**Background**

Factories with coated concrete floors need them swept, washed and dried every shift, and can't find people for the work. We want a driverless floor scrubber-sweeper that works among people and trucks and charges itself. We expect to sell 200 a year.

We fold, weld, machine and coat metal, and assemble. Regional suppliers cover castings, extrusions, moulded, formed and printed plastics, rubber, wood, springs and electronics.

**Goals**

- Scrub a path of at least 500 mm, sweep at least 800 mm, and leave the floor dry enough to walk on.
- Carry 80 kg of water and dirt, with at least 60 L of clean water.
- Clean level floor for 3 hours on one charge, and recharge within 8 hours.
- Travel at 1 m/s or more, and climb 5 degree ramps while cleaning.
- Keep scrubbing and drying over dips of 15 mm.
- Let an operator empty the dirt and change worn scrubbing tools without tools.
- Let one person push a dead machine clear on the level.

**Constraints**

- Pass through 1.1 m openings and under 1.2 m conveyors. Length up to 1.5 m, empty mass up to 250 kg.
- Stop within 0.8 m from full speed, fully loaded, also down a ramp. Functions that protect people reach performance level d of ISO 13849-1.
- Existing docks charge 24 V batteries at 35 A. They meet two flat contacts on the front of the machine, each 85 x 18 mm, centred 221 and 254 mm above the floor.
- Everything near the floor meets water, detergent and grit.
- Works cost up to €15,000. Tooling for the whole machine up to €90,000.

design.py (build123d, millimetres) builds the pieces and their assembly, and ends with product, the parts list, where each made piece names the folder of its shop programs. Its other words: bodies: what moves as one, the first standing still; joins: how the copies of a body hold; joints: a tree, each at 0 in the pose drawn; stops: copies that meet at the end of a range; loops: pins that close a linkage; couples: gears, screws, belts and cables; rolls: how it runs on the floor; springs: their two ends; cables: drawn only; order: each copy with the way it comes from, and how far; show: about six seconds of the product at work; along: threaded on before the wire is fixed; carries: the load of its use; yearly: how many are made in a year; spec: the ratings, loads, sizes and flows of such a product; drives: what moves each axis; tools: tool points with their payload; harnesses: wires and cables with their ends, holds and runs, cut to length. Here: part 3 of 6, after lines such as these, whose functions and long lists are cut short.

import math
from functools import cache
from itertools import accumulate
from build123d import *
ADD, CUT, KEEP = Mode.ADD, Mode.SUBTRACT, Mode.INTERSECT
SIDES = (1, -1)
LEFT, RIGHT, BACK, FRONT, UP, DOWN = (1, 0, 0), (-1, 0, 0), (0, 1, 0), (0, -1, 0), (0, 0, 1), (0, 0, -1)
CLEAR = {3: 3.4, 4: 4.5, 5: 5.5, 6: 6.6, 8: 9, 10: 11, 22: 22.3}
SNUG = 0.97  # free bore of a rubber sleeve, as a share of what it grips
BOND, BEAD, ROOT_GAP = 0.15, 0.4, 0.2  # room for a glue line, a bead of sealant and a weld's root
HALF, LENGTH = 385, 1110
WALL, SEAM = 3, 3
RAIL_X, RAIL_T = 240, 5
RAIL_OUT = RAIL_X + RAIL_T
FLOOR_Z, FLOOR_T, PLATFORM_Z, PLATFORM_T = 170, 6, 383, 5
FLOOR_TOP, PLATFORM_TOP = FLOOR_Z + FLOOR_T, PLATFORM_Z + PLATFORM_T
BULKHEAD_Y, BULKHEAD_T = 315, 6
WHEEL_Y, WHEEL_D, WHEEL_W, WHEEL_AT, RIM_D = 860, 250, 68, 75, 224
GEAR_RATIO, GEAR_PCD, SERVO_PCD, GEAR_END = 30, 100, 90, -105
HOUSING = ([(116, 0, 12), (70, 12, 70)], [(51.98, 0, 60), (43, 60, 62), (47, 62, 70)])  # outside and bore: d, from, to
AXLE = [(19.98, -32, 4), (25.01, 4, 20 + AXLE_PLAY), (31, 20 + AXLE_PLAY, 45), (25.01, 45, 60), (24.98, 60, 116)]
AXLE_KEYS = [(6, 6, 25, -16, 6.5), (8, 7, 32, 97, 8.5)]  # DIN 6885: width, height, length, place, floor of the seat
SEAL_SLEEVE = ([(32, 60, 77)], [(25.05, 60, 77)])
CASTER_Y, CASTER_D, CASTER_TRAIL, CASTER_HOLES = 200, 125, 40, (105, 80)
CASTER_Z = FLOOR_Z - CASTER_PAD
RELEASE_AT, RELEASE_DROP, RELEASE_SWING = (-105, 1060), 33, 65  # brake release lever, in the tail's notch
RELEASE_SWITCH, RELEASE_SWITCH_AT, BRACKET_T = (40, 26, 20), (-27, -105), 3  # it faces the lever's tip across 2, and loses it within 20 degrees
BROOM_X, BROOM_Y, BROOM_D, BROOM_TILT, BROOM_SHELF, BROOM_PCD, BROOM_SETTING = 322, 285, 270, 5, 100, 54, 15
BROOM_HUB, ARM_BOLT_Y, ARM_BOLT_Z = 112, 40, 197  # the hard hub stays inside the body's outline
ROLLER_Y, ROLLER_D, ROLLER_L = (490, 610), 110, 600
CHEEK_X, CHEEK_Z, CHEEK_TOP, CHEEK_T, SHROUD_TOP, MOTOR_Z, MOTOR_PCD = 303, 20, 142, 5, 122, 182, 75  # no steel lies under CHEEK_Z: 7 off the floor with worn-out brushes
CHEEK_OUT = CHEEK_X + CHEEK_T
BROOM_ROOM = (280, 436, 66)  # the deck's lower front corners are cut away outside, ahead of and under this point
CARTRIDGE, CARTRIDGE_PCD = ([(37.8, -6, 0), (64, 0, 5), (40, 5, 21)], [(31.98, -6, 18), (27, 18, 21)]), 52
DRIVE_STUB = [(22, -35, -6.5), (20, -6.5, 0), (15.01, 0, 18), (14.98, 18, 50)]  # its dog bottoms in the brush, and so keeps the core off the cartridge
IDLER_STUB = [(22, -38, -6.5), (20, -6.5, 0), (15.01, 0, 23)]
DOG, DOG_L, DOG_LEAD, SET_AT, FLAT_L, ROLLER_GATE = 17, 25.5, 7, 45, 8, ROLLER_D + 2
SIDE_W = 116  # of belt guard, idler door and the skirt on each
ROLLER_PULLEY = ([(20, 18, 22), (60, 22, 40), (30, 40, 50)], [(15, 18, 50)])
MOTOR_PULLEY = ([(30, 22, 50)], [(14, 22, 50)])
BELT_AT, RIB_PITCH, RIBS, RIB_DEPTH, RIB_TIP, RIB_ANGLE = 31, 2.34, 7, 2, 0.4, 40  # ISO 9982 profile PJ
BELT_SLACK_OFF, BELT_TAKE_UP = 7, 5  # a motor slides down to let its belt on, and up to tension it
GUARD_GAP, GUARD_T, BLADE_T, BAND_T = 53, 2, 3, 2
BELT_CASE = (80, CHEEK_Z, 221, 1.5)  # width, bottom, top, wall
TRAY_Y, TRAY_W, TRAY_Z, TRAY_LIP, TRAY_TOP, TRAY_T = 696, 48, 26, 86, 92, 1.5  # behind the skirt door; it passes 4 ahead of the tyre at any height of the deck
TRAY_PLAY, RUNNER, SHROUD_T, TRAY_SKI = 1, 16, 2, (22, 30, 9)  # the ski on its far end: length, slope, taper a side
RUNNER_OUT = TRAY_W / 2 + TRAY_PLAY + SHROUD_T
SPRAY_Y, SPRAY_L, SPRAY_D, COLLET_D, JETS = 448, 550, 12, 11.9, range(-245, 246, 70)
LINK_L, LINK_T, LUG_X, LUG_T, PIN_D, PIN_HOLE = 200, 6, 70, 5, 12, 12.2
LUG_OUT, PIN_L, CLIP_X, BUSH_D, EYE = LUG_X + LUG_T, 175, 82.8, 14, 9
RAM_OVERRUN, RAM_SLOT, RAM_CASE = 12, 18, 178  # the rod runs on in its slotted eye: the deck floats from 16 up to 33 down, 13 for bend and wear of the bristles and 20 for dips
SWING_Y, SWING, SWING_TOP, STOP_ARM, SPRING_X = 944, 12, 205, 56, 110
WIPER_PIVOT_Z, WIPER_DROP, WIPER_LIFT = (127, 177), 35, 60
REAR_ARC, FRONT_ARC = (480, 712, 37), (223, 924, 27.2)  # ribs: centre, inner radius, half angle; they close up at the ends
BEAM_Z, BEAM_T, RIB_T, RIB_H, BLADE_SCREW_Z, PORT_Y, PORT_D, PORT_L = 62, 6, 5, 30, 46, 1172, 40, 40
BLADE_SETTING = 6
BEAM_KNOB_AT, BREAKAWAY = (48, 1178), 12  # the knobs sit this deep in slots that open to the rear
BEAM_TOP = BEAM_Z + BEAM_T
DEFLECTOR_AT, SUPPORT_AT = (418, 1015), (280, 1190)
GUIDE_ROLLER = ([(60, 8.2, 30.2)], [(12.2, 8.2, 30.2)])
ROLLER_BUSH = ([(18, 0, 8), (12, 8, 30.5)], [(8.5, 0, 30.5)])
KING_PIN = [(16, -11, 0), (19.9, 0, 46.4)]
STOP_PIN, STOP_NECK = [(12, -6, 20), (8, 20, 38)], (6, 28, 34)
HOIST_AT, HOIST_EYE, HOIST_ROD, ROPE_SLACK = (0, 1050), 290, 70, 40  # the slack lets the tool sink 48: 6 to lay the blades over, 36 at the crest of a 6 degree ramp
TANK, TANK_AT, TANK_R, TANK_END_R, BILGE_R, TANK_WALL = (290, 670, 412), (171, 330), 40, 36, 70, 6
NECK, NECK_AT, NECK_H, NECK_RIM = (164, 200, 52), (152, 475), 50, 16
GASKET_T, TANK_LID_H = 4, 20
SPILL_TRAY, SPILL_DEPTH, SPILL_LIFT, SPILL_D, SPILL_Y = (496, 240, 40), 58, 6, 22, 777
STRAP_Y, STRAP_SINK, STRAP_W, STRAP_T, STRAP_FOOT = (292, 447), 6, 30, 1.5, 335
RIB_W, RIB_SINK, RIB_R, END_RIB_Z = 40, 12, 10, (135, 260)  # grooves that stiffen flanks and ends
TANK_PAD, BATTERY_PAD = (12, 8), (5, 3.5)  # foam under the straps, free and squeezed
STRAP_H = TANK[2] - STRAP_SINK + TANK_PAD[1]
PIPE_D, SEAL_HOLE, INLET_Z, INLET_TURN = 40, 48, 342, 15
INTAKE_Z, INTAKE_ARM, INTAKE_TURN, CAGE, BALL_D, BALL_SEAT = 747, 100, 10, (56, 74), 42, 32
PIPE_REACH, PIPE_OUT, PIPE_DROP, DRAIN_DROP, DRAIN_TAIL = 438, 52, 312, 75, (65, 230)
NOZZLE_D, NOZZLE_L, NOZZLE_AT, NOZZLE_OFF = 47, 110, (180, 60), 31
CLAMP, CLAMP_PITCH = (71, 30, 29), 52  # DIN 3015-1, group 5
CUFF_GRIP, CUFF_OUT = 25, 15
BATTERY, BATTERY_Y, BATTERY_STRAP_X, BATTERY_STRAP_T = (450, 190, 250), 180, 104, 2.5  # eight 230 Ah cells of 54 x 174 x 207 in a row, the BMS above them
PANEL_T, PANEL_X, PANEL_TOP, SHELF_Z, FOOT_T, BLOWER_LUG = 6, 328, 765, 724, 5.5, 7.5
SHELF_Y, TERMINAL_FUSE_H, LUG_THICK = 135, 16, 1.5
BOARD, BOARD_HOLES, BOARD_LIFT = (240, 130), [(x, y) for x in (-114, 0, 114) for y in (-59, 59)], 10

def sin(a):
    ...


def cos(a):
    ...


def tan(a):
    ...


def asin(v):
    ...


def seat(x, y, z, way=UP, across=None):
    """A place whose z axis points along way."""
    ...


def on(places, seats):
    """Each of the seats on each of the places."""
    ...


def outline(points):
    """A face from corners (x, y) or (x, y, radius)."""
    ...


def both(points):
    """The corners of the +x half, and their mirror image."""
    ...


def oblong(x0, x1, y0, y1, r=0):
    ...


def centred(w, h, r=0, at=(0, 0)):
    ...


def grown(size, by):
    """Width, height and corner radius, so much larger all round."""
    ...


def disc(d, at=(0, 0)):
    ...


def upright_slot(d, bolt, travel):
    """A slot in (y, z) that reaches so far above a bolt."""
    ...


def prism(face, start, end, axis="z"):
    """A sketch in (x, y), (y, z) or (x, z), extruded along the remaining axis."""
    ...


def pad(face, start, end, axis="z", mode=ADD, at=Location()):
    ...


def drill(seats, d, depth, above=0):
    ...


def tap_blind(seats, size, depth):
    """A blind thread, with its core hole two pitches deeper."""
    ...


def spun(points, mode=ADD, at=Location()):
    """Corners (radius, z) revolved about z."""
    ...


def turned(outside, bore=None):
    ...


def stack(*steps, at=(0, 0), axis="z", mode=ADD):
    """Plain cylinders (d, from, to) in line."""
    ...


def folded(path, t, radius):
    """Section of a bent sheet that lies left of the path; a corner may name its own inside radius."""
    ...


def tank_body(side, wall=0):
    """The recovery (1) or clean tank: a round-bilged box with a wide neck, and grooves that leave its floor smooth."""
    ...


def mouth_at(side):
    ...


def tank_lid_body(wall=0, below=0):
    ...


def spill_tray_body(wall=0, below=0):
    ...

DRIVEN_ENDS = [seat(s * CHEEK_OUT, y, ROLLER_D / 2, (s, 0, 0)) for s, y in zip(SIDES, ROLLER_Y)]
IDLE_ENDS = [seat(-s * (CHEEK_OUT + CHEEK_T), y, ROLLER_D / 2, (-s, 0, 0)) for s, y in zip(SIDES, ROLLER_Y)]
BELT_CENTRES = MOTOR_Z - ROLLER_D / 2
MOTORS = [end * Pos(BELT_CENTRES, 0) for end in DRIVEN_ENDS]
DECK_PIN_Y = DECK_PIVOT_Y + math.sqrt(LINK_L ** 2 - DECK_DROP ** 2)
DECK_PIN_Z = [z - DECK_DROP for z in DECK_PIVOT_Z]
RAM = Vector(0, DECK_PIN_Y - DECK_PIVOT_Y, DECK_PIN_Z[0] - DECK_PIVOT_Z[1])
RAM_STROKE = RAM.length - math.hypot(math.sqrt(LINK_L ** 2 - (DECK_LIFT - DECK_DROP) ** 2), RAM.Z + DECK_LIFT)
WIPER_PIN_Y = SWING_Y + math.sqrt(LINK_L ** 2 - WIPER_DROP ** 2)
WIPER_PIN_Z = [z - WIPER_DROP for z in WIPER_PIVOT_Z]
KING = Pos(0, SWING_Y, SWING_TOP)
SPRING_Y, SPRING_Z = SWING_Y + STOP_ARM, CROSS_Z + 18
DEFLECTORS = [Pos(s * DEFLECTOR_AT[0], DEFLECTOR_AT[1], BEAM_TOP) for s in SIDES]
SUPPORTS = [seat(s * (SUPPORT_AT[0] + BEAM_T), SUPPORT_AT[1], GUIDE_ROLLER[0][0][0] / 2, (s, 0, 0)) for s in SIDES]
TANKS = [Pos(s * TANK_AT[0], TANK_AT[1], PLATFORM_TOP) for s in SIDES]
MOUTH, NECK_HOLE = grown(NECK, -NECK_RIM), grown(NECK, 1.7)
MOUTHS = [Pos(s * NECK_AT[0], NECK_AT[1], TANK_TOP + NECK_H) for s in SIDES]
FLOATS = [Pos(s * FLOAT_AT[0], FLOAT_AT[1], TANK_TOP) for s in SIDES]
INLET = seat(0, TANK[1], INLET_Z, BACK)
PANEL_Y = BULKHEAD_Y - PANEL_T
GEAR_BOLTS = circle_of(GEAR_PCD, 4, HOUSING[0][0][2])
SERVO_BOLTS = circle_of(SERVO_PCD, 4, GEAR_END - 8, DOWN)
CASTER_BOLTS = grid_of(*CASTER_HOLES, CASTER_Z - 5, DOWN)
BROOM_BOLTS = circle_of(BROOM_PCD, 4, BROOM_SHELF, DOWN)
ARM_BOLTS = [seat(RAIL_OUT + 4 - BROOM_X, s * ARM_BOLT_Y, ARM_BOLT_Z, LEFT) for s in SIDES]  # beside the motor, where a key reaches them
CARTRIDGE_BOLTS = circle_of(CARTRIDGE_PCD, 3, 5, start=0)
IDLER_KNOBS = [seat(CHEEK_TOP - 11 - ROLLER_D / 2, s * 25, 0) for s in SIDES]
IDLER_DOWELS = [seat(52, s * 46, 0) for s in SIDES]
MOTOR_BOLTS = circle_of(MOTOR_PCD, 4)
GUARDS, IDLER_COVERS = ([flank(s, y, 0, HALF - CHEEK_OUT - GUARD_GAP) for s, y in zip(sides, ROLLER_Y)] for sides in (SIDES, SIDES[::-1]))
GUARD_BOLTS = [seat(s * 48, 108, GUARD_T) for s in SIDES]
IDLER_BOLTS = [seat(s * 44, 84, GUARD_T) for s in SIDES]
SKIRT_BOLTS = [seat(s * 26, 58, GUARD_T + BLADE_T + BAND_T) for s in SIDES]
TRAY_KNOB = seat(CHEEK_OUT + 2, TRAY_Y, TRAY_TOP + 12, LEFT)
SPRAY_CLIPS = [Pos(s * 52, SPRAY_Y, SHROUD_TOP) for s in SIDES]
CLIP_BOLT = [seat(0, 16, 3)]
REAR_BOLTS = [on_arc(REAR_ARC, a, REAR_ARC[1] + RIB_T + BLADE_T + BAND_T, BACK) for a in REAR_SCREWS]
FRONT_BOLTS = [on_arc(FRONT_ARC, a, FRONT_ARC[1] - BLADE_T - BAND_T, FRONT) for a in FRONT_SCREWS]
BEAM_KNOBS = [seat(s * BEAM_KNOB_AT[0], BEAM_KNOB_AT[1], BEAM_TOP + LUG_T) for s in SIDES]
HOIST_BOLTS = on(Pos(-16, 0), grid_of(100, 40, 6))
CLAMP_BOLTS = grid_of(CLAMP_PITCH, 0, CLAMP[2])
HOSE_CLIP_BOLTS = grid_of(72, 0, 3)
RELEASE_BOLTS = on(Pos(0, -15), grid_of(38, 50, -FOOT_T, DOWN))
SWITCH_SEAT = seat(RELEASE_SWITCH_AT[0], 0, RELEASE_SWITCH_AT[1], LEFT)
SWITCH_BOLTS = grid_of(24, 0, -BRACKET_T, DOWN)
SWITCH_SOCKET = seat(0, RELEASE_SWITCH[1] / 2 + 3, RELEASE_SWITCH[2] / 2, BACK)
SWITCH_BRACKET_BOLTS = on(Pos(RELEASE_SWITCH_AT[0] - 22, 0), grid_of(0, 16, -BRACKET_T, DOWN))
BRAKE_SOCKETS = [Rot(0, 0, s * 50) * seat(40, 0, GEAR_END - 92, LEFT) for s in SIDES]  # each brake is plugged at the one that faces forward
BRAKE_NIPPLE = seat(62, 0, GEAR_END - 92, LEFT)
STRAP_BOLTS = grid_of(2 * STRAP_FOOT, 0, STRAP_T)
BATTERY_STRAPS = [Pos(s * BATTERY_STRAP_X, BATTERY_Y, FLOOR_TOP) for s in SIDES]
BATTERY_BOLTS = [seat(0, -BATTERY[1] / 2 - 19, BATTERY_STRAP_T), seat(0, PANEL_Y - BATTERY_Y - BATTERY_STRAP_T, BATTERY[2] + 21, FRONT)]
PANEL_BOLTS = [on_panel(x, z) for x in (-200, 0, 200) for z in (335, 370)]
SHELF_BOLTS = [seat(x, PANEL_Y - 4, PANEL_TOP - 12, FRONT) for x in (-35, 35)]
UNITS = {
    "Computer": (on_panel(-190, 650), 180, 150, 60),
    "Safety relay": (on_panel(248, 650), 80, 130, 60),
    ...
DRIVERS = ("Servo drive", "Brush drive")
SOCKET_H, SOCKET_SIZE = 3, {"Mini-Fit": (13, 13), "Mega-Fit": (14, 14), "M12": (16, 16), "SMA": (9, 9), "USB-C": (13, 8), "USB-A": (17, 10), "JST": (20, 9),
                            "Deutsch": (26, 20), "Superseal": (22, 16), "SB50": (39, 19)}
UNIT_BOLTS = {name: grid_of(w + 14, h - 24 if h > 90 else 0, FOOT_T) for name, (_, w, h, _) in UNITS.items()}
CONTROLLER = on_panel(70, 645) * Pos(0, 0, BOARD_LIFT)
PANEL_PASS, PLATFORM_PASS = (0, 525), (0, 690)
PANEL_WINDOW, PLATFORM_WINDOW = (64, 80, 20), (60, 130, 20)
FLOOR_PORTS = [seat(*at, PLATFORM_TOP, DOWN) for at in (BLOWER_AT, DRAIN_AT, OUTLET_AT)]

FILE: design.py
def make_electrics_panel():
    with BuildPart() as panel:
        pad(outline(both([(228, 320, 5), (228, 400, 5), (PANEL_X, 400, 5), (PANEL_X, 735, 20), (90, PANEL_TOP, 20)])), PANEL_Y, BULKHEAD_Y, "y")
        pad(centred(*PANEL_WINDOW, PANEL_PASS), PANEL_Y, BULKHEAD_Y, "y", CUT)
        drill(PANEL_BOLTS, CLEAR[6], PANEL_T)
        drill(on(BATTERY_STRAPS, BATTERY_BOLTS[1:]), 5, 10)
        drill(SHELF_BOLTS + [s for name in UNITS if name not in DRIVERS for s in on(UNITS[name][0], UNIT_BOLTS[name])], 4, 15)
        drill(on(CONTROLLER, [Pos(*at) for at in BOARD_HOLES]), 4.2, 20)
    return panel.part


def make_cable_shelf():
    with BuildPart() as shelf:
        pad(folded([(SHELF_Y, SHELF_Z), (PANEL_Y, SHELF_Z), (PANEL_Y, PANEL_TOP)], 4, 5), -50, 50, "x")
        drill(SHELF_BOLTS, CLEAR[4], 4)
    return shelf.part


def make_battery_strap():
    y, h, back = BATTERY[1] / 2 + 1, BATTERY[2] + BATTERY_PAD[1], PANEL_Y - BATTERY_Y
    with BuildPart() as strap:
        pad(folded([(-y - 28, 0), (-y, 0), (-y, h), (back, h), (back, h + 26)], BATTERY_STRAP_T, 2.5), -STRAP_W / 2, STRAP_W / 2, "x")
        drill(BATTERY_BOLTS, CLEAR[5], BATTERY_STRAP_T)
    return strap.part


def make_tank_strap():
    x, h, r = TANK_AT[0] + TANK[0] / 2 - RIB_SINK + 2, STRAP_H, TANK_R
    with BuildPart() as strap:
        pad(folded([(-STRAP_FOOT - 12, 0), (-x, 0), (-x, h, r), (x, h, r), (x, 0), (STRAP_FOOT + 12, 0)], STRAP_T, 2), -STRAP_W / 2, STRAP_W / 2, "y")
        drill(STRAP_BOLTS, CLEAR[5], STRAP_T)
    return strap.part


# ---------------------------------------------------------------- traction and brooms

def make_axle_housing():
    with BuildPart() as housing:
        turned(*HOUSING)  # seats for two 6205 bearings and a 32 x 47 lip seal
        drill(GEAR_BOLTS, CLEAR[8], 12)
    return housing.part


def key_outline(key):
    w, _, length, z, _ = key
    return centred(w, length, w / 2, (0, z))


def make_axle():
    with BuildPart() as axle:
        turned(AXLE)
        for key in AXLE_KEYS:
            pad(key_outline(key), key[4], 20, "x", CUT)
        tap_blind([seat(0, 0, AXLE[-1][2])], 10, 20)
    return axle.part


def make_seal_sleeve():
    with BuildPart() as sleeve:
        turned(*SEAL_SLEEVE)
    return sleeve.part


def make_end_washer():
    with BuildPart() as washer:
        pad(disc(56), 0, 5)
        drill([Pos(0, 0, 5)], CLEAR[10], 5)
    return washer.part


def make_switch_bracket():
    x, z = RELEASE_SWITCH_AT
    with BuildPart() as bracket:
        pad(folded([(x, z - RELEASE_SWITCH[0] / 2), (x, 0), (x - 30, 0)], BRACKET_T, 4), -16, 16, "y")
        drill(SWITCH_BRACKET_BOLTS + on(SWITCH_SEAT, SWITCH_BOLTS), CLEAR[4], BRACKET_T)
    return bracket.part


def make_broom_arm():
    x = RAIL_OUT - BROOM_X
    with BuildPart() as arm:
        pad(folded([(x, ARM_BOLT_Z), (x, BROOM_SHELF), (36, BROOM_SHELF)], 4, 4), -36, 36, "y")
        fillet(arm.edges().filter_by(Axis.Z).group_by(Axis.X)[-1], 20)
        pad(oblong(-ARM_BOLT_Y - 9, ARM_BOLT_Y + 9, ARM_BOLT_Z - 10, ARM_BOLT_Z + BROOM_SETTING + 10, 4), x, x + 4, "x")
        drill([seat(0, 0, BROOM_SHELF, DOWN)], 28.2, 4)
        drill(BROOM_BOLTS, CLEAR[5], 4)
        for bolt in ARM_BOLTS:  # the arm is set down in these slots until the bristles bend, and again as they wear
            pad(upright_slot(CLEAR[6], bolt, BROOM_SETTING), x, x + 4, "x", CUT)
    return arm.part


# ---------------------------------------------------------------- scrub deck

def clear_brooms(at=Location()):
    """Room for the side brooms' tips, as the deck swings 15 forward when it sinks."""
    x, y, z = BROOM_ROOM
    for s in SIDES:
        pad(oblong(BROOM_Y, y, 0, z), s * x, s * HALF, "x", CUT, at)


def make_deck_shroud():
    with BuildPart() as shroud:
        back, foot = TRAY_Y + RUNNER_OUT, TRAY_Z - SHROUD_T + RUNNER  # it ends on the rear runner; the slope above throws the sweepings down into the tray
        pad(folded([(back, foot), (back, SHROUD_TOP - 26), (back - 26, SHROUD_TOP), (431, SHROUD_TOP), (431, 35)], SHROUD_T, 2), -CHEEK_X, CHEEK_X, "x")
        clear_brooms()
        drill([Pos(x, SPRAY_Y, SHROUD_TOP) for x in JETS], 8, 2)
        drill(on(SPRAY_CLIPS, CLIP_BOLT), CLEAR[4], 6)
    return shroud.part

def cheek(k):
    """A side plate of the deck, with a tower for the motor of the roller that is driven at this end."""
    s, y = SIDES[k], ROLLER_Y[k]
    span = (s * CHEEK_X, s * CHEEK_OUT, "x")
    with BuildPart() as plate:
        pad(oblong(425, TRAY_BACK + 12, CHEEK_Z, CHEEK_TOP, 6), *span)
        pad(outline([(y - 48, 120), (y + 48, 120), (y + 48, MOTOR_Z + 48, 25), (y - 48, MOTOR_Z + 48, 25)]), *span)
        pad(oblong(TRAY_FRONT - TRAY_PLAY - 0.5, TRAY_BACK + TRAY_PLAY + 0.5, TRAY_Z - 0.5, TRAY_TOP + 4, 2.5), *span, CUT)  # wider and lower than the runners
        pad(oblong(y - 20.1, y + 20.1, MOTOR_Z - BELT_SLACK_OFF - 20.1, MOTOR_Z + BELT_TAKE_UP + 20.1, 20.1), *span, CUT)
        pad(oblong(y - 8, y + 8, MOTOR_Z, MOTOR_Z + 50), *span, CUT)  # the motor's shaft drops in here
        for bolt in on(MOTORS[k], MOTOR_BOLTS):  # slots to tension the belt
            pad(centred(CLEAR[6], CLEAR[6] + BELT_SLACK_OFF + BELT_TAKE_UP, CLEAR[6] / 2, (bolt.position.Y, bolt.position.Z + (BELT_TAKE_UP - BELT_SLACK_OFF) / 2)), *span, CUT)
        pad(centred(ROLLER_GATE, ROLLER_GATE + ROLLER_D, ROLLER_GATE / 2, (ROLLER_Y[1 - k], 0)), *span, CUT)  # the other brush is drawn out here
        clear_brooms()
        drill([DRIVEN_ENDS[k]], 38, CHEEK_T)
        drill(on(DRIVEN_ENDS[k], CARTRIDGE_BOLTS), 5, 12)
        drill(on(IDLE_ENDS[1 - k], IDLER_KNOBS), 6, 12)
        drill(on(IDLE_ENDS[1 - k], IDLER_DOWELS), 6.2, 12)
        drill(on(GUARDS[k], GUARD_BOLTS), 5, 62)
        if s > 0:
            drill([TRAY_KNOB], 5, 10)
    return plate.part


def make_left_cheek():
    return cheek(0)


def make_right_cheek():
    return cheek(1)


def make_idler_plate():
    """The idler door: it sits on two dowels, and comes off by two thumb screws with its bearing and skirt."""
    with BuildPart() as plate:
        pad(oblong(CHEEK_Z - ROLLER_D / 2, CHEEK_TOP - ROLLER_D / 2, -SIDE_W / 2, SIDE_W / 2, 8), -CHEEK_T, 0)
        clear_brooms(IDLE_ENDS[0].inverse())
        drill([Location()], 38, CHEEK_T)
        drill(CARTRIDGE_BOLTS + on(IDLE_ENDS[0].inverse() * IDLER_COVERS[0], IDLER_BOLTS), 5, 60)
        drill(IDLER_KNOBS, CLEAR[6], CHEEK_T)
        drill(IDLER_DOWELS, 6, CHEEK_T)
    return plate.part


def make_idler_cover():
    with BuildPart() as cover:
        pad(oblong(-SIDE_W / 2, SIDE_W / 2, CHEEK_Z, 96, 5), 0, GUARD_T)
        drill(IDLER_BOLTS + SKIRT_BOLTS, CLEAR[5], 10)
    return cover.part


def make_deck_lug():
    top = DECK_PIN_Z[1] + 18
    with BuildPart() as lug:
        pad(outline([(DECK_PIN_Y - 60, SHROUD_TOP), (DECK_PIN_Y + 130, SHROUD_TOP), (DECK_PIN_Y + 130, SHROUD_TOP + 12), (DECK_PIN_Y + 35, 165, 30),
                     (DECK_PIN_Y + 16, top, 15), (DECK_PIN_Y - 16, top, 15), (DECK_PIN_Y - 60, SHROUD_TOP + 12)]), 0, LUG_T, "x")
        drill([seat(LUG_T, DECK_PIN_Y, z, LEFT) for z in DECK_PIN_Z], PIN_HOLE, LUG_T)
    return lug.part


def make_bearing_cartridge():
    with BuildPart() as housing:
        turned(*CARTRIDGE)  # seat for two 6002 bearings and a 20 x 32 lip seal
        drill(CARTRIDGE_BOLTS, CLEAR[5], 5)
    return housing.part


def cut_dog(tip):
    add(prism(centred(30, 30).cut(centred(DOG, DOG)).face(), tip, tip + DOG_L), mode=CUT)


def cut_flat(d):
    """A flat 1 deep for a set screw."""
    pad(centred(20, FLAT_L, at=(0, SET_AT)), d / 2 - 1, d, "x", CUT)


def cut_groove(d, start, end):
    spun([(d / 2, start), (20, start), (20, end), (d / 2, end)], CUT)


def make_drive_stub():
    with BuildPart() as stub:
        turned(DRIVE_STUB)
        cut_dog(DRIVE_STUB[0][1])
        cut_flat(15)
    return stub.part


IDLER_GROOVE, PIN_GROOVE = (12, 18.05, 19.4), (9, CLIP_X, CLIP_X + 1.15)  # DIN 6799


def make_idler_stub():
    with BuildPart() as stub:
        turned(IDLER_STUB)
        cut_dog(IDLER_STUB[0][1])
        cut_groove(*IDLER_GROOVE)
    return stub.part


RIB_PLACES = [BELT_AT + RIB_PITCH * (k - (RIBS - 1) / 2) for k in range(RIBS)]


def pulley(profile):
    r, half = max(step[0] for step in profile[0]) / 2, RIB_TIP / 2 + (RIB_DEPTH + 0.2) * tan(RIB_ANGLE / 2)
    with BuildPart() as wheel:
        turned(*profile)
        for z in RIB_PLACES:
            spun([(r - RIB_DEPTH, z - RIB_TIP / 2), (r + 0.2, z - half), (r + 0.2, z + half), (r - RIB_DEPTH, z + RIB_TIP / 2)], CUT)
        drill([seat(16, 0, SET_AT, LEFT)], 5, 12)
    return wheel.part


def make_roller_pulley():
    return pulley(ROLLER_PULLEY)


def make_motor_pulley():
    return pulley(MOTOR_PULLEY)


def make_belt_guard():
    with BuildPart() as guard:
        pad(outline(both([(SIDE_W / 2, CHEEK_Z, 5), (SIDE_W / 2, BELT_CASE[2] + 3, 20)])), 0, GUARD_T)
        drill(GUARD_BOLTS, CLEAR[5], GUARD_T)
        drill(SKIRT_BOLTS, CLEAR[5], 10)
    return guard.part


def make_belt_case():
    w, low, high, t = BELT_CASE
    seam = (low + high) / 2
    with BuildPart() as case:
        pad(folded([(w / 2, seam + ROOT_GAP), (w / 2, high, 12), (-w / 2, high, 12), (-w / 2, low), (w / 2, low), (w / 2, seam - ROOT_GAP)], t, 30), 1 - GUARD_GAP, 0)
    return case.part


def make_guard_spacer():
    return make_ring(6, 12, GUARD_GAP)


def make_idler_spacer():
    return make_ring(6, 12, GUARD_GAP - CHEEK_T)


def make_deck_skirt():
    with BuildPart() as skirt:
        pad(oblong(-SIDE_W / 2, SIDE_W / 2, 0, 70, 5), 0, BLADE_T)
        drill(SKIRT_BOLTS, CLEAR[5], 10)
    return skirt.part


def make_skirt_band():
    with BuildPart() as band:
        pad(oblong(-SIDE_W / 2, SIDE_W / 2, 47, 69, 4), 0, BAND_T)
        drill(SKIRT_BOLTS, CLEAR[5], 10)
    return band.part


TRAY_FRONT, TRAY_BACK = TRAY_Y - TRAY_W / 2, TRAY_Y + TRAY_W / 2


def make_tray():
    with BuildPart() as tray:
        pad(folded([(TRAY_FRONT, TRAY_LIP), (TRAY_FRONT, TRAY_Z), (TRAY_BACK, TRAY_Z), (TRAY_BACK, TRAY_TOP)], TRAY_T, 1.5), 2 - CHEEK_OUT, CHEEK_OUT, "x")
        drill([Pos(x, TRAY_Y + y, TRAY_Z + TRAY_T) for x in range(-270, 271, 45) for y in (-7, 7)], 3.5, TRAY_T)  # drains
    return tray.part


def make_tray_runner():
    """One of two angles between the cheeks, which carry and guide the tray all the way."""
    z = TRAY_Z - SHROUD_T
    with BuildPart() as runner:
        pad(folded([(RUNNER_OUT - RUNNER, z), (RUNNER_OUT, z), (RUNNER_OUT, z + RUNNER)], SHROUD_T, 2), -CHEEK_X, CHEEK_X, "x")
    return runner.part


def make_tray_end():
    """Its foot turns up in a tapered ski, which leads the tray onto the runners and through the cheeks."""
    (length, slope, taper), x, z = TRAY_SKI, 2 - CHEEK_OUT, TRAY_Z - 2.5
    ski = seat(x, TRAY_Y, z, (sin(slope), 0, cos(slope)), (-cos(slope), 0, sin(slope)))
    with BuildPart() as end:
        pad(folded([(x - length * cos(slope), z + length * sin(slope)), (x, z), (x, TRAY_TOP)], 2, 2), TRAY_FRONT, TRAY_BACK, "y")
        for s in SIDES:
            pad(outline([(8, s * TRAY_W / 2), (length + 1, s * TRAY_W / 2), (length + 1, s * (TRAY_W / 2 - taper))]), -1, 3, mode=CUT, at=ski)
    return end.part


def make_tray_front():
    with BuildPart() as end:
        pull = [(CHEEK_OUT, TRAY_TOP + 22), (CHEEK_OUT, CHEEK_Z), (CHEEK_OUT + 30, CHEEK_Z), (CHEEK_OUT + 30, CHEEK_Z + 18)]
        pad(folded(pull, 2, 2), TRAY_FRONT - 2, TRAY_BACK, "y")
        drill([TRAY_KNOB], CLEAR[5], 2)
    return end.part


def make_spray_bar():
    with BuildPart() as bar:
        stack((SPRAY_D, -SPRAY_L / 2, SPRAY_L / 2))
        stack((SPRAY_D - 2, -SPRAY_L / 2, SPRAY_L / 2), mode=CUT)
        drill([seat(-SPRAY_D / 2, 0, z, RIGHT) for z in JETS], 1.5, 3)
    return bar.part


def make_link():
    with BuildPart() as link:
        with BuildSketch():
            SlotCenterPoint((LINK_L / 2, 0), (LINK_L, 0), 28)
            with Locations((0, 0), (LINK_L, 0)):
                Circle(BUSH_D / 2, mode=CUT)
        extrude(amount=LINK_T)
    return link.part


def make_link_pin():  # from bar bought quenched and tempered to 800 MPa
    d, start, end = PIN_GROOVE
    with BuildPart() as pin:
        turned([(PIN_D, -PIN_L / 2, PIN_L / 2)])
        for s in SIDES:
            cut_groove(d, s * start, s * end)
    return pin.part


PIN_SPACER = (16, 1.9, LUG_X - 10.6)


def make_pin_spacer():
    d, wall, length = PIN_SPACER
    with BuildPart() as spacer:
        stack((d, 0, length))
        stack((d - 2 * wall, 0, length), mode=CUT)
    return spacer.part


# ---------------------------------------------------------------- squeegee

def make_king_pin():
    with BuildPart() as pin:
        turned(KING_PIN)
        tap_blind([seat(0, 0, KING_PIN[1][2])], 10, 19)
    return pin.part


def make_stop_pin():
    with BuildPart() as pin:
        turned(STOP_PIN)
        cut_groove(*STOP_NECK)  # for the hooks of both springs
    return pin.part


def make_swing_bracket():
    low = WIPER_PIVOT_Z[0] - 18
    with BuildPart() as bracket:
        pad(folded([(LUG_OUT, low), (LUG_OUT, SWING_TOP), (-LUG_OUT, SWING_TOP), (-LUG_OUT, low)], LUG_T, 5), SWING_Y - 20, SWING_Y + 20, "y")
        fillet(bracket.edges().filter_by(Axis.X).group_by(Axis.Z)[0], 12)
        pad(outline(both([(45, SWING_Y + 20), (18, SPRING_Y + 16, 8)])), SWING_TOP - LUG_T, SWING_TOP)
        drill([KING], KING_PIN[0][0] + 0.2, LUG_T)
        drill([Pos(0, SPRING_Y, SWING_TOP)], PIN_HOLE, LUG_T)
        drill([seat(LUG_OUT, SWING_Y, z, LEFT) for z in WIPER_PIVOT_Z], PIN_HOLE, 2 * LUG_OUT)
    return bracket.part


def make_squeegee_carrier():
    """Only the knobs' friction holds the beam: a tip that hooks something pulls it out of the slots."""
    top, rear = WIPER_PIN_Z[1] + 18, BEAM_KNOB_AT[1] + BREAKAWAY
    with BuildPart() as carrier:
        pad(folded([(-LUG_OUT, top), (-LUG_OUT, BEAM_TOP), (LUG_OUT, BEAM_TOP), (LUG_OUT, top)], LUG_T, 5), WIPER_PIN_Y - 20, WIPER_PIN_Y + 20, "y")
        fillet(carrier.edges().filter_by(Axis.X).group_by(Axis.Z)[-1], 12)
        pad(outline(both([(50, WIPER_PIN_Y - 58, 10), (50, WIPER_PIN_Y - 20)])), BEAM_TOP, BEAM_TOP + LUG_T)
        pad(outline(both([(64, WIPER_PIN_Y + 20), (64, rear, 5)])), BEAM_TOP, BEAM_TOP + LUG_T)
        pad(oblong(-PORT_D / 2 - 8, PORT_D / 2 + 8, PORT_Y - PORT_D / 2 - 6, rear + PORT_D, PORT_D / 2), BEAM_TOP, BEAM_TOP + LUG_T, mode=CUT)
        for knob in BEAM_KNOBS:
            pad(outline(both([(3.5, -3.3, 3.3), (6, BREAKAWAY + 1)])), -LUG_T, 0, mode=CUT, at=knob)
        drill([seat(LUG_OUT, WIPER_PIN_Y, z, LEFT) for z in WIPER_PIN_Z], PIN_HOLE, 2 * LUG_OUT)
    return carrier.part


def make_squeegee_beam():
    x, y = DEFLECTOR_AT
    with BuildPart() as beam:
        pad(disc(2 * (REAR_ARC[1] + 14), (0, REAR_ARC[0])), BEAM_Z, BEAM_TOP)
        pad(disc(2 * (FRONT_ARC[1] - 7), (0, FRONT_ARC[0])), BEAM_Z, BEAM_TOP, mode=CUT)
        pad(oblong(-x - 16, x + 16, SWING_Y, 1300), BEAM_Z, BEAM_TOP, mode=KEEP)
        pad(oblong(-LUG_OUT, LUG_OUT, WIPER_PIN_Y - 58, PORT_Y, 12), BEAM_Z, BEAM_TOP)
        for s in SIDES:
            pad(outline([(s * (x - 16), y + 42), (s * (x - 16), y - 16, 15), (s * (x + 16), y - 16, 15), (s * (x + 16), y + 42)]), BEAM_Z, BEAM_TOP)
        drill([Pos(0, PORT_Y, BEAM_TOP)], PORT_D - 3, BEAM_T)
        drill(DEFLECTORS, CLEAR[8], BEAM_T)
        drill(BEAM_KNOBS, 6, LUG_T + BEAM_T)
    return beam.part


# Curved strips: arc, inner radius, thickness, bottom, top, screws, their holes
STRIPS = {
    "Rear rib": (REAR_ARC, REAR_ARC[1], RIB_T, BEAM_Z - RIB_H, BEAM_Z, REAR_BOLTS, 5),
    "Rear blade": (REAR_ARC, REAR_ARC[1] + RIB_T, BLADE_T, 0, BEAM_Z, REAR_BOLTS, CLEAR[5]),
    "Rear band": (REAR_ARC, REAR_ARC[1] + RIB_T + BLADE_T, BAND_T, BLADE_SCREW_Z - 12, BLADE_SCREW_Z + 12, REAR_BOLTS, CLEAR[5]),
    "Front rib": (FRONT_ARC, FRONT_ARC[1], RIB_T, BEAM_Z - RIB_H, BEAM_Z, FRONT_BOLTS, 5),
    "Front blade": (FRONT_ARC, FRONT_ARC[1] - BLADE_T, BLADE_T, 0, BEAM_Z, FRONT_BOLTS, CLEAR[5]),
    "Front band": (FRONT_ARC, FRONT_ARC[1] - BLADE_T - BAND_T, BAND_T, BLADE_SCREW_Z - 12, BLADE_SCREW_Z + 12, FRONT_BOLTS, CLEAR[5]),
}
BLADE_NOTCH, BLADE_NOTCHES = (8, 10), range(-20, 21, 5)  # let the water in under the front blade


def curved_strip(name, notches=()):
    (centre, _, half), r, t, z0, z1, bolts, hole = STRIPS[name]
    with BuildPart() as strip:
        add(Solid.revolve(oblong(r, r + t, z0, z1).moved(Plane.XZ.location), 2 * half, Axis.Z).moved(Pos(0, centre) * Rot(0, 0, 90 - half)))
        drill(bolts, hole, 11, 1)
        for a in notches:
            pad(centred(BLADE_NOTCH[0], 2 * BLADE_NOTCH[1]), r - 2, r + t + 2, "y", CUT, Pos(0, centre) * Rot(0, 0, a))
    return strip.part


def make_rear_rib():
    return curved_strip("Rear rib")


def make_rear_blade():  # drawn upright; at work its edge lies over on the floor
    return curved_strip("Rear blade")


def make_rear_band():
    return curved_strip("Rear band")


def make_front_rib():
    return curved_strip("Front rib")


def make_front_blade():
    return curved_strip("Front blade", BLADE_NOTCHES)


def make_front_band():
    return curved_strip("Front band")


def make_suction_port():  # takes the cuff of a 38 mm hose
    with BuildPart() as port:
        stack((PORT_D, 0, PORT_L))
        stack((PORT_D - 3, 0, PORT_L), mode=CUT)
    return port.part


def make_support_arm():
    y, z = SUPPORT_AT[1], SUPPORTS[0].position.Z
    with BuildPart() as arm:
        pad(outline([(y - 80, BEAM_TOP), (y - 25, BEAM_TOP, 5), (y - 14, z - 14, 10), (y + 14, z - 14, 10), (y + 14, BEAM_TOP + 20, 25), (y - 80, BEAM_TOP + 20, 8)]), 0, BEAM_T, "x")
        pad(upright_slot(CLEAR[8], SUPPORTS[0], BLADE_SETTING), 0, BEAM_T, "x", CUT)  # the wheel is set up in it until the blades lie over
    return arm.part


def make_guide_roller():
    with BuildPart() as roller:
        turned(*GUIDE_ROLLER)
    return roller.part


def make_roller_bush():
    with BuildPart() as bush:
        turned(*ROLLER_BUSH)
    return bush.part


# ---------------------------------------------------------------- tanks

TANK_PORTS = {1: on(TANKS[0].inverse(), FLOOR_PORTS[:2]) + [INLET], -1: on(TANKS[1].inverse(), FLOOR_PORTS[2:])}
FLOAT_HOLES, FLOAT_HOLE_D = {s: [tank.inverse() * place] for s, tank, place in zip(SIDES, TANKS, FLOATS)}, 22
VENTS, VENT_D = {1: [], -1: [TANKS[1].inverse() * MOUTHS[1] * seat(NECK[0] / 2, 0, -20, LEFT)]}, 4  # it opens over the spill tray
SPILL_CUTS = [centred(*NECK_HOLE, (s * NECK_AT[0], 0)) for s in SIDES]


def tank(side):
    with BuildPart() as shell:
        add(tank_body(side))
        add(tank_body(side, TANK_WALL), mode=CUT)
        pad(centred(*MOUTH, mouth_at(side)), TANK[2], TANK[2] + NECK_H, mode=CUT)
        for seats, d in ((TANK_PORTS, SEAL_HOLE), (FLOAT_HOLES, FLOAT_HOLE_D), (VENTS, VENT_D)):
            drill(seats[side], d, 2 * TANK_WALL, 1)
    return shell.part


def make_recovery_tank():
    return tank(1)


def make_clean_tank():
    return tank(-1)


def make_tank_lid():  # lies on its gasket, and the vacuum draws it tight
    with BuildPart() as lid:
        add(tank_lid_body())
        add(tank_lid_body(WALL, 8), mode=CUT)
    return lid.part


def make_lid_gasket():
    with BuildPart() as gasket:
        pad(centred(*grown(NECK, -3)), 0, GASKET_T)
        pad(centred(*grown(MOUTH, 2.5)), 0, GASKET_T, mode=CUT)
    return gasket.part


def make_spill_tray():
    """Sealed round both necks and wider than the hatch, it leads whatever misses the mouths to the floor."""
    with BuildPart() as tray:
        add(spill_tray_body())
        add(spill_tray_body(WALL, 8), mode=CUT)
        for face in SPILL_CUTS:
            pad(face, -WALL, 0, mode=CUT)
        drill([Location()], SPILL_D, WALL)
    return tray.part


STANDPIPE_L = INTAKE_Z - PLATFORM_Z + 28


def make_standpipe():
    with BuildPart() as pipe:
        stack((PIPE_D, 0, STANDPIPE_L))
        stack((PIPE_D - 4, 0, STANDPIPE_L), mode=CUT)
    return pipe.part


# ---------------------------------------------------------------- standard parts

def hexagon(flats):
    return outline([(flats / 2 / cos(30) * cos(a), flats / 2 / cos(30) * sin(a)) for a in range(0, 360, 60)])


def make_screw(d, length):
    head, key = {3: (5.5, 2.5), 4: (7, 3), 5: (8.5, 4), 6: (10, 5), 8: (13, 6)}[d]
    with BuildPart() as screw:
        stack((d, -length, 0), (head, 0, d))
        pad(hexagon(key), d * 0.45, d, mode=CUT)
    return screw.part


def make_button_screw(d, length):
    head, key = {4: (7.6, 2.5), 5: (9.5, 3), 8: (14, 5), 10: (17.5, 6)}[d]
    with BuildPart() as screw:
        spun([(0, -length), (d / 2, -length), (d / 2, 0), (head / 2, 0), (head / 2, 0.08 * d), (head * 0.45, 0.22 * d), (head * 0.22, 0.55 * d), (0, 0.55 * d)])
        pad(hexagon(key), d * 0.2, d, mode=CUT)
    return screw.part


def make_set_screw(length):
    with BuildPart() as screw:
        turned([(5, -length, 0)])
        pad(hexagon(2.5), -3, 0, mode=CUT)
    return screw.part


def make_thumb_screw(d, length, head):
    with BuildPart() as screw:
        spun([(0, -length), (d / 2, -length), (d / 2, 0), (head / 2, 0), (head / 2, 11, 8), (0, 11)])
    return screw.part


def make_lock_nut(d):
    flats, body, top = {4: (7, 3.2, 5), 5: (8, 4.7, 6.2), 6: (10, 5.2, 7), 8: (13, 6.8, 9.2)}[d]
    with BuildPart() as nut:
        pad(hexagon(flats), 0, body)
        stack((flats * 0.87, body, top))
        stack((d, 0, top), mode=CUT)
    return nut.part


def make_nut(d, flats, h):
    with BuildPart() as nut:
        pad(hexagon(flats), 0, h)
        stack((d, 0, h), mode=CUT)
    return nut.part


def make_ring(bore, d, h):
    """A washer, spacer or standoff; also the room that a lip seal or a coil spring with its hooks takes"""
    with BuildPart() as part:
        stack((d, 0, h))
        stack((bore, 0, h), mode=CUT)
    return part.part


def make_bearing_ring(bore, shoulder, d, width, inner):
    """One ring of a deep-groove bearing; the row of balls goes with the inner ring."""
    with BuildPart() as part:
        stack((shoulder if inner else d, 0, width))
        stack((bore if inner else shoulder + 0.1, 0, width), mode=CUT)
        play = 0 if inner else 0.02
        stack((shoulder + 3 + 2 * play, width / 3 - play, 2 * width / 3 + play), mode=ADD if inner else CUT)
        stack((bore, 0, width), mode=CUT)
    return part.part


def make_e_clip(groove, d, t):
    with BuildPart() as clip:
        stack((d, 0, t))
        stack((groove, 0, t), mode=CUT)
        pad(oblong(0, d, -0.42 * groove, 0.42 * groove), 0, t, mode=CUT)
    return clip.part


def make_dowel(d, length):
    with BuildPart() as pin:
        turned([(d, 0, length)])
    return pin.part


def make_rod(d, length):
    with BuildPart() as rod:
        turned([(d, -length, 0)])
    return rod.part


def make_anchor_pin(length, neck):
    """A drive-in pin with a neck for a spring's hook."""
    with BuildPart() as pin:
        turned([(8.08, 0, length)])
        cut_groove(5, neck - 1.6, neck + 1.6)
    return pin.part


def make_key(key):
    with BuildPart() as part:
        pad(key_outline(key), key[4], key[4] + key[1], "x")
    return part.part


def make_flanged_bush(bore, d, length, flange, t):
    with BuildPart() as bush:
        stack((flange, -t, 0), (d + 0.06, 0, length))  # a press fit in an H7 bore
        stack((bore, -t, length), mode=CUT)
    return bush.part


# ---------------------------------------------------------------- bought drives

def cut_keyway(w, reach, start, end):
    pad(oblong(0, reach, -w / 2, w / 2), start, end, mode=CUT)


def make_gearbox():
    with BuildPart() as case:
        pad(centred(90, 90, 8), -22, -RAIL_T)
        stack((86, GEAR_END, -22), (51.94, -RAIL_T, 5))
        pad(centred(86, 86, 8), GEAR_END, GEAR_END + 20)
        stack((44, -RAIL_T, 5), (40.1, -40.2, 0), (60.1, -40.2, -25.9), (30.1, GEAR_END, -40), (50.1, -70.1, -49.9), (70, GEAR_END, GEAR_END + 3), mode=CUT)
        drill(GEAR_BOLTS, 8, 34)
        drill(SERVO_BOLTS, 5, 20)
    return case.part


def make_gearbox_output():
    with BuildPart() as hub:
        stack((40, -40, 3), (60, -40.1, -26))
        stack((20, -34, 3), mode=CUT)
        cut_keyway(6, 12.8, -34, 3)
    return hub.part


def make_gearbox_input():
    with BuildPart() as hub:
        stack((30, GEAR_END + 3.2, -40.2), (50, -70, -50))
        stack((14, GEAR_END, GEAR_END + 30), mode=CUT)
        cut_keyway(5, 9.3, GEAR_END, GEAR_END + 30)
    return hub.part


def make_servo_stator():
    with BuildPart() as case:
        pad(centred(80, 80, 6), GEAR_END - 8, GEAR_END)
        stack((69.96, GEAR_END, GEAR_END + 3), (76, GEAR_END - 78, GEAR_END))
        stack((14.1, GEAR_END - 78, GEAR_END + 3), (41, GEAR_END - 66.2, GEAR_END - 15.8), mode=CUT)
        drill(SERVO_BOLTS, CLEAR[5], 8)
    return case.part


def make_servo_rotor():
    with BuildPart() as rotor:
        stack((14, GEAR_END - 118, GEAR_END + 28), (40, GEAR_END - 66, GEAR_END - 16))
        pad(centred(5, 20, 2.5, (0, GEAR_END + 16)), 4, 9, "x")
    return rotor.part


def make_servo_brake():
    with BuildPart() as brake:
        turned([(74, GEAR_END - 106, GEAR_END - 78)], [(14.1, GEAR_END - 106, GEAR_END - 78)])
        pad(centred(22, 24, 4), -30, -14, at=BRAKE_NIPPLE)  # release cam, with the abutment of its Bowden cable
        pad(hexagon(9), -14, 0, at=BRAKE_NIPPLE)
        for place in BRAKE_SOCKETS:
            pad(centred(*SOCKET_SIZE["Superseal"]), -6, 0, at=place)
    return brake.part


def make_release_base():
    with BuildPart() as base:
        pad(centred(50, 70, 5, (0, -15)), -FOOT_T, 0)
        pad(outline([(-50, -FOOT_T), (-50, -RELEASE_DROP - 14, 5), (16, -RELEASE_DROP - 14, 14), (16, -FOOT_T)]), -13, 13, "x")
        pad(oblong(-20, 20, -RELEASE_DROP - 20, -14), -5.1, 5.1, "x", CUT)
        stack((8, -6, 6), at=(0, -RELEASE_DROP), axis="x")
        drill(RELEASE_BOLTS, CLEAR[4], FOOT_T)
    return base.part


def make_release_lever():
    with BuildPart() as lever:
        pad(oblong(-9, 9, -RELEASE_DROP - 95, 9 - RELEASE_DROP, 9), -5, 5, "x")
        stack((8.1, -5, 5), at=(0, -RELEASE_DROP), axis="x", mode=CUT)
    return lever.part


def make_release_switch():
    """Its two outputs are on only while the lever hangs in front of it, with the brakes free to close."""
    with BuildPart() as switch:
        pad(centred(*RELEASE_SWITCH[:2], 3), 0, RELEASE_SWITCH[2])
        pad(disc(14), -3, 0, at=SWITCH_SOCKET)
        drill(SWITCH_BOLTS, 4, 12)
    return switch.part


def make_servo_encoder():
    with BuildPart() as encoder:
        turned([(60, GEAR_END - 128, GEAR_END - 106)])
        stack((14.1, GEAR_END - 120, GEAR_END - 106), mode=CUT)
    return encoder.part


def make_wheel():
    inner, outer, r = WHEEL_AT, WHEEL_AT + WHEEL_W, RIM_D / 2
    with BuildPart() as wheel:
        spun([(12.5, inner + 2), (30, inner + 2), (32, 107, 5), (r - 10, 118, 5), (r - 8, inner), (r, inner), (r, outer, 2), (r - 26, outer, 5), (r - 34, outer - 12, 4),
              (38, outer - 12, 3), (32, 117), (12.5, 117)])
        cut_keyway(8, 15.8, inner, 118)
    return wheel.part


def make_tyre():
    with BuildPart() as tyre:
        spun([(RIM_D / 2, WHEEL_AT), (WHEEL_D / 2, WHEEL_AT, 10), (WHEEL_D / 2, WHEEL_AT + WHEEL_W - 2, 10), (RIM_D / 2, WHEEL_AT + WHEEL_W - 2)])
    return tyre.part


def make_caster_plate():
    with BuildPart() as plate:
        pad(centred(135, 110, 12), CASTER_Z - 5, CASTER_Z)
        stack((76, CASTER_Z - 14, CASTER_Z - 5), (24, CASTER_Z - 26.1, CASTER_Z - 14), (44, CASTER_Z - 31, CASTER_Z - 26.1))
        drill(CASTER_BOLTS, CLEAR[8], 5)
    return plate.part


def make_caster_fork():
    z, top = CASTER_D / 2, CASTER_Z - 26
    with BuildPart() as fork:
        stack((84, top, CASTER_Z - 14))
        for s in SIDES:
            pad(outline([(-28, top), (CASTER_TRAIL - 12, z - 16, 12), (CASTER_TRAIL + 20, z - 16, 12), (28, top)]), s * 25.2, s * 29.2, "x")
        stack((15, -34, 34), at=(CASTER_TRAIL, z), axis="x")
        stack((24.1, top, FLOOR_Z), mode=CUT)
    return fork.part


def make_caster_wheel():
    r = CASTER_D / 2
    half = [(7.55, 25), (20, 25), (24, 10), (r - 18, 10), (r - 15, 22), (r, 22, 8)]
    with BuildPart() as wheel:
        spun(half + [(p[0], -p[1], *p[2:]) for p in reversed(half)])
    return wheel.part


def make_broom_motor():
    base = BROOM_SHELF + 4
    with BuildPart() as case:
        turned([(28, BROOM_SHELF, base), (68, base, base + 50), (60, base + 50, base + 150)])
        stack((12.1, BROOM_SHELF, base + 20), (40.2, base + 14.8, base + 30.2), mode=CUT)
        drill(BROOM_BOLTS, 5, 14)
    return case.part


def make_broom_shaft():
    with BuildPart() as shaft:
        stack((12, 60, BROOM_SHELF + 20), (40, BROOM_SHELF + 19, BROOM_SHELF + 34))
        pad(oblong(5, 7, -6, 6), 60, 92, mode=CUT)
        stack((6, 60, 74), mode=CUT)
    return shaft.part


def star(count, root, tip):
    """Rows of bristles, seen along them: solid and unbent"""
    return outline([(r * cos(a), r * sin(a)) for k in range(count) for r, a in ((root, 360 * k / count), (tip, 360 * (k + 0.3) / count), (tip, 360 * (k + 0.7) / count))])


def make_side_broom():
    r = BROOM_D / 2
    with BuildPart() as broom:
        add(Solid.make_loft([star(36, 0.93 * tip, tip).outer_wire().moved(Pos(0, 0, z)) for tip, z in ((r, 0), (BROOM_HUB / 2 - 3, 62))], True))
        spun([(0, 0), (r - 26, 0), (38, 56), (0, 56)], CUT)
        spun([(0, 58), (BROOM_HUB / 2, 58), (BROOM_HUB / 2, 70, 5), (16, 72), (15, 90), (0, 90)])
        pad(disc(12.1).cut(oblong(5.05, 7, -7, 7)).face(), 60, 90, mode=CUT)
        stack((CLEAR[6], 50, 60), mode=CUT)
    return broom.part


def make_roller_brush():
    with BuildPart() as brush:
        pad(star(18, 32, ROLLER_D / 2), -ROLLER_L / 2, ROLLER_L / 2)
        for s in SIDES:
            pad(centred(DOG + 0.2, DOG + 0.2), s * (ROLLER_L / 2 - 28), s * ROLLER_L / 2, mode=CUT)
            add(Solid.make_loft([centred(DOG + 0.2 + 2 * flare, DOG + 0.2 + 2 * flare).outer_wire().moved(Pos(0, 0, s * (ROLLER_L / 2 - DOG_LEAD + flare))) for flare in (0, DOG_LEAD)], True),
                mode=CUT)  # leads the dog in
    return brush.part


def make_roller_motor():
    with BuildPart() as case:
        turned([(92, -196, -170), (100, -170, -CHEEK_T), (40, -CHEEK_T, 0)])
        stack((14.1, -185, 0), (61, -150.2, -29.8), mode=CUT)
        drill(MOTOR_BOLTS, 6, 19)
    return case.part


def make_roller_armature():
    with BuildPart() as rotor:
        stack((13.98, -182, MOTOR_PULLEY[1][0][2]), (60, -150, -30))
        cut_flat(14)
    return rotor.part


def make_belt():  # its ribs, which lie in the pulleys' grooves, are left off
    def loop(more):
        big, small = ROLLER_PULLEY[0][1][0] / 2 + more, MOTOR_PULLEY[0][0][0] / 2 + more
        a = asin((big - small) / BELT_CENTRES)
        p, q = [(big * sin(a), s * big * cos(a)) for s in SIDES], [(BELT_CENTRES + small * sin(a), s * small * cos(a)) for s in SIDES]
        return Face(Wire([Edge.make_three_point_arc(p[0], (-big, 0), p[1]), Edge.make_line(p[1], q[1]),
                          Edge.make_three_point_arc(q[1], (BELT_CENTRES + small, 0), q[0]), Edge.make_line(q[0], p[0])]))
    span = (BELT_AT - RIBS * RIB_PITCH / 2, BELT_AT + RIBS * RIB_PITCH / 2)
    with BuildPart() as belt:
        pad(loop(2), *span)
        pad(loop(0), *span, mode=CUT)
    return belt.part


def make_deck_actuator():
    with BuildPart() as case:
        stack((26, -EYE, EYE), axis="x")
        pad(centred(2 * EYE, 20), 0, 18)
        pad(oblong(-20, 60, -20, 20, 16), 18, 55)
        stack((32, 55, RAM_CASE))
        stack((36, 55, 130), at=(40, 0))
        stack((20.1, 110 - RAM_STROKE, RAM_CASE), mode=CUT)
        stack((BUSH_D, -EYE, EYE), axis="x", mode=CUT)
    return case.part


def make_deck_actuator_rod():
    with BuildPart() as rod:
        near = Pos(0, 0, RAM.length - RAM_SLOT)
        stack((20, 110, near.position.Z - 14), (16, 110, near.position.Z))
        pad(upright_slot(26, near, RAM_SLOT), -EYE + 0.2, EYE - 0.2, "x")
        pad(upright_slot(BUSH_D + 0.2, near, RAM_SLOT), -EYE, EYE, "x", CUT)
    return rod.part


def make_squeegee_actuator():
    with BuildPart() as case:
        pad(centred(114, 54, 6, (-16, 0)), 0, 6)
        gears = HOIST_ROD + WIPER_LIFT + 15
        stack((32, -20, gears))
        stack((36, HOIST_ROD, gears), at=(-38, 0))
        pad(oblong(-58, 20, -20, 20, 16), gears, gears + 35)
        stack((16.1, -20, HOIST_ROD + WIPER_LIFT), mode=CUT)
        drill(HOIST_BOLTS, CLEAR[5], 6)
    return case.part


def make_squeegee_actuator_rod():
    eye = HOIST_EYE - PLATFORM_TOP
    with BuildPart() as rod:
        stack((16, eye, HOIST_ROD))
        stack((6, -8, 8), at=(0, eye + 8), axis="x", mode=CUT)
    return rod.part


# ---------------------------------------------------------------- bought plumbing

def make_tank_seal(length):
    with BuildPart() as seal:
        stack((SEAL_HOLE + 1.4, -length, 0), (58, 0, 3))
        stack((PIPE_D * SNUG, -length, 3), mode=CUT)
    return seal.part

def make_float_cage():
    """Pushed onto the standpipe, just behind the tank's mouth. Air enters through the screen; rising water or foam lifts the ball onto its seat."""
    (d, h), at = CAGE, (0, -INTAKE_ARM)
    duct = (PIPE_D + 6, INTAKE_ARM + PIPE_D + 6, PIPE_D / 2 + 3)
    with BuildPart() as cage:
        pad(centred(*duct, (0, -INTAKE_ARM / 2)), 0, 28)
        stack((duct[0], -12, 0))
        stack((d, -h, 2), at=at)
        pad(centred(*grown(duct, -2), (0, -INTAKE_ARM / 2)), 2, 26, mode=CUT)
        stack((PIPE_D - 0.1, -12, 0), (PIPE_D - 4, 0, 2), mode=CUT)
        stack((d - 4, 2 - h, 0), (BALL_SEAT, 0, 2), at=at, mode=CUT)
        for a in range(0, 180, 30):  # the mesh over these windows is left off
            pad(oblong(-4, 4, 8 - h, -4), -d / 2, d / 2, "y", CUT, Pos(*at) * Rot(0, 0, a))
    return cage.part


def make_float_ball():
    with BuildPart() as ball:
        Sphere(BALL_D / 2)
    return ball.part


def make_spill_outlet():
    with BuildPart() as outlet:
        stack((SPILL_D + 12, -WALL - 1, -WALL), (SPILL_D - 0.2, -WALL, 30))
        stack((SPILL_D - 4, -WALL - 1, 30), mode=CUT)
    return outlet.part


def make_drain_nozzle():
    with BuildPart() as nozzle:
        turned([(NOZZLE_D, -NOZZLE_L, 0), (NOZZLE_D + 7, 0, 22)])
        pad(centred(30, 6, 2), 22, 36)  # tab of the plug
        stack((PIPE_D - 4, -NOZZLE_L, 0), mode=CUT)
    return nozzle.part


def make_hose_clip():
    with BuildPart() as clip:
        pad(centred(86, 20, 5), 0, 3)
        pad(centred(24, 20), 3, 10)
        stack((NOZZLE_D + 6, -10, 10), at=(0, NOZZLE_OFF), axis="y")
        stack((NOZZLE_D - 0.6, -10, 10), at=(0, NOZZLE_OFF), axis="y", mode=CUT)
        pad(outline(both([(14, NOZZLE_OFF), (28, NOZZLE_OFF + 35)])), -10, 10, "y", CUT)
        drill(HOSE_CLIP_BOLTS, CLEAR[4], 3)
    return clip.part


def elbow(d, start, corner, end, radius, mode=ADD, at=Location()):
    """A round bar along z that turns into +y."""
    z = corner - math.copysign(radius, corner - start)
    pad(disc(d), start, z, "z", mode, at)
    add(Solid.revolve(disc(d).moved(Pos(0, 0, z)), 90, Axis((0, radius, z), RIGHT if corner > start else LEFT)).moved(at), mode=mode)
    pad(disc(d, (0, corner)), radius, end, "y", mode, at)


def make_suction_pipe():
    with BuildPart() as pipe:
        elbow(PIPE_D, -PIPE_REACH, PIPE_OUT, PIPE_DROP, 42)
        elbow(PIPE_D - 4, -PIPE_REACH, PIPE_OUT, PIPE_DROP, 42, CUT)
    return pipe.part


def make_drain_valve():
    """Its inlet is flush with the tank's floor; its outlet turns along the tail and takes the drain hose."""
    top, outlet = PLATFORM_T + TANK_WALL, seat(0, 0, -DRAIN_DROP, BACK, DOWN)
    with BuildPart() as valve:
        elbow(PIPE_D, top, -DRAIN_DROP, 150, 30)
        elbow(PIPE_D, 150, DRAIN_TAIL[1], DRAIN_TAIL[0], 30, at=outlet)
        stack((56, 120, 180), at=(0, -DRAIN_DROP), axis="y")
        stack((12, -45, 0), at=(150, -DRAIN_DROP), axis="x")
        pad(oblong(142, 158, -135, -67, 5), -50, -45, "x")  # lever, shut
        elbow(PIPE_D - 4, top, -DRAIN_DROP, 135, 30, CUT)
        elbow(PIPE_D - 4, 165, DRAIN_TAIL[1], DRAIN_TAIL[0], 30, CUT, outlet)
    return valve.part


def make_clamp_half():
    with BuildPart() as half:
        pad(centred(*CLAMP[:2], 4), 0.5, CLAMP[2])
        stack((PIPE_D, -CLAMP[1], CLAMP[1]), axis="y", mode=CUT)
        drill(CLAMP_BOLTS, CLEAR[6], CLAMP[2])
    return half.part


def make_hose_cuff():
    with BuildPart() as cuff:
        turned([(PIPE_D + 7, -CUFF_GRIP, CUFF_OUT)], [(PIPE_D * SNUG, -CUFF_GRIP, 0), (PIPE_D - 4, 0, CUFF_OUT)])
    return cuff.part
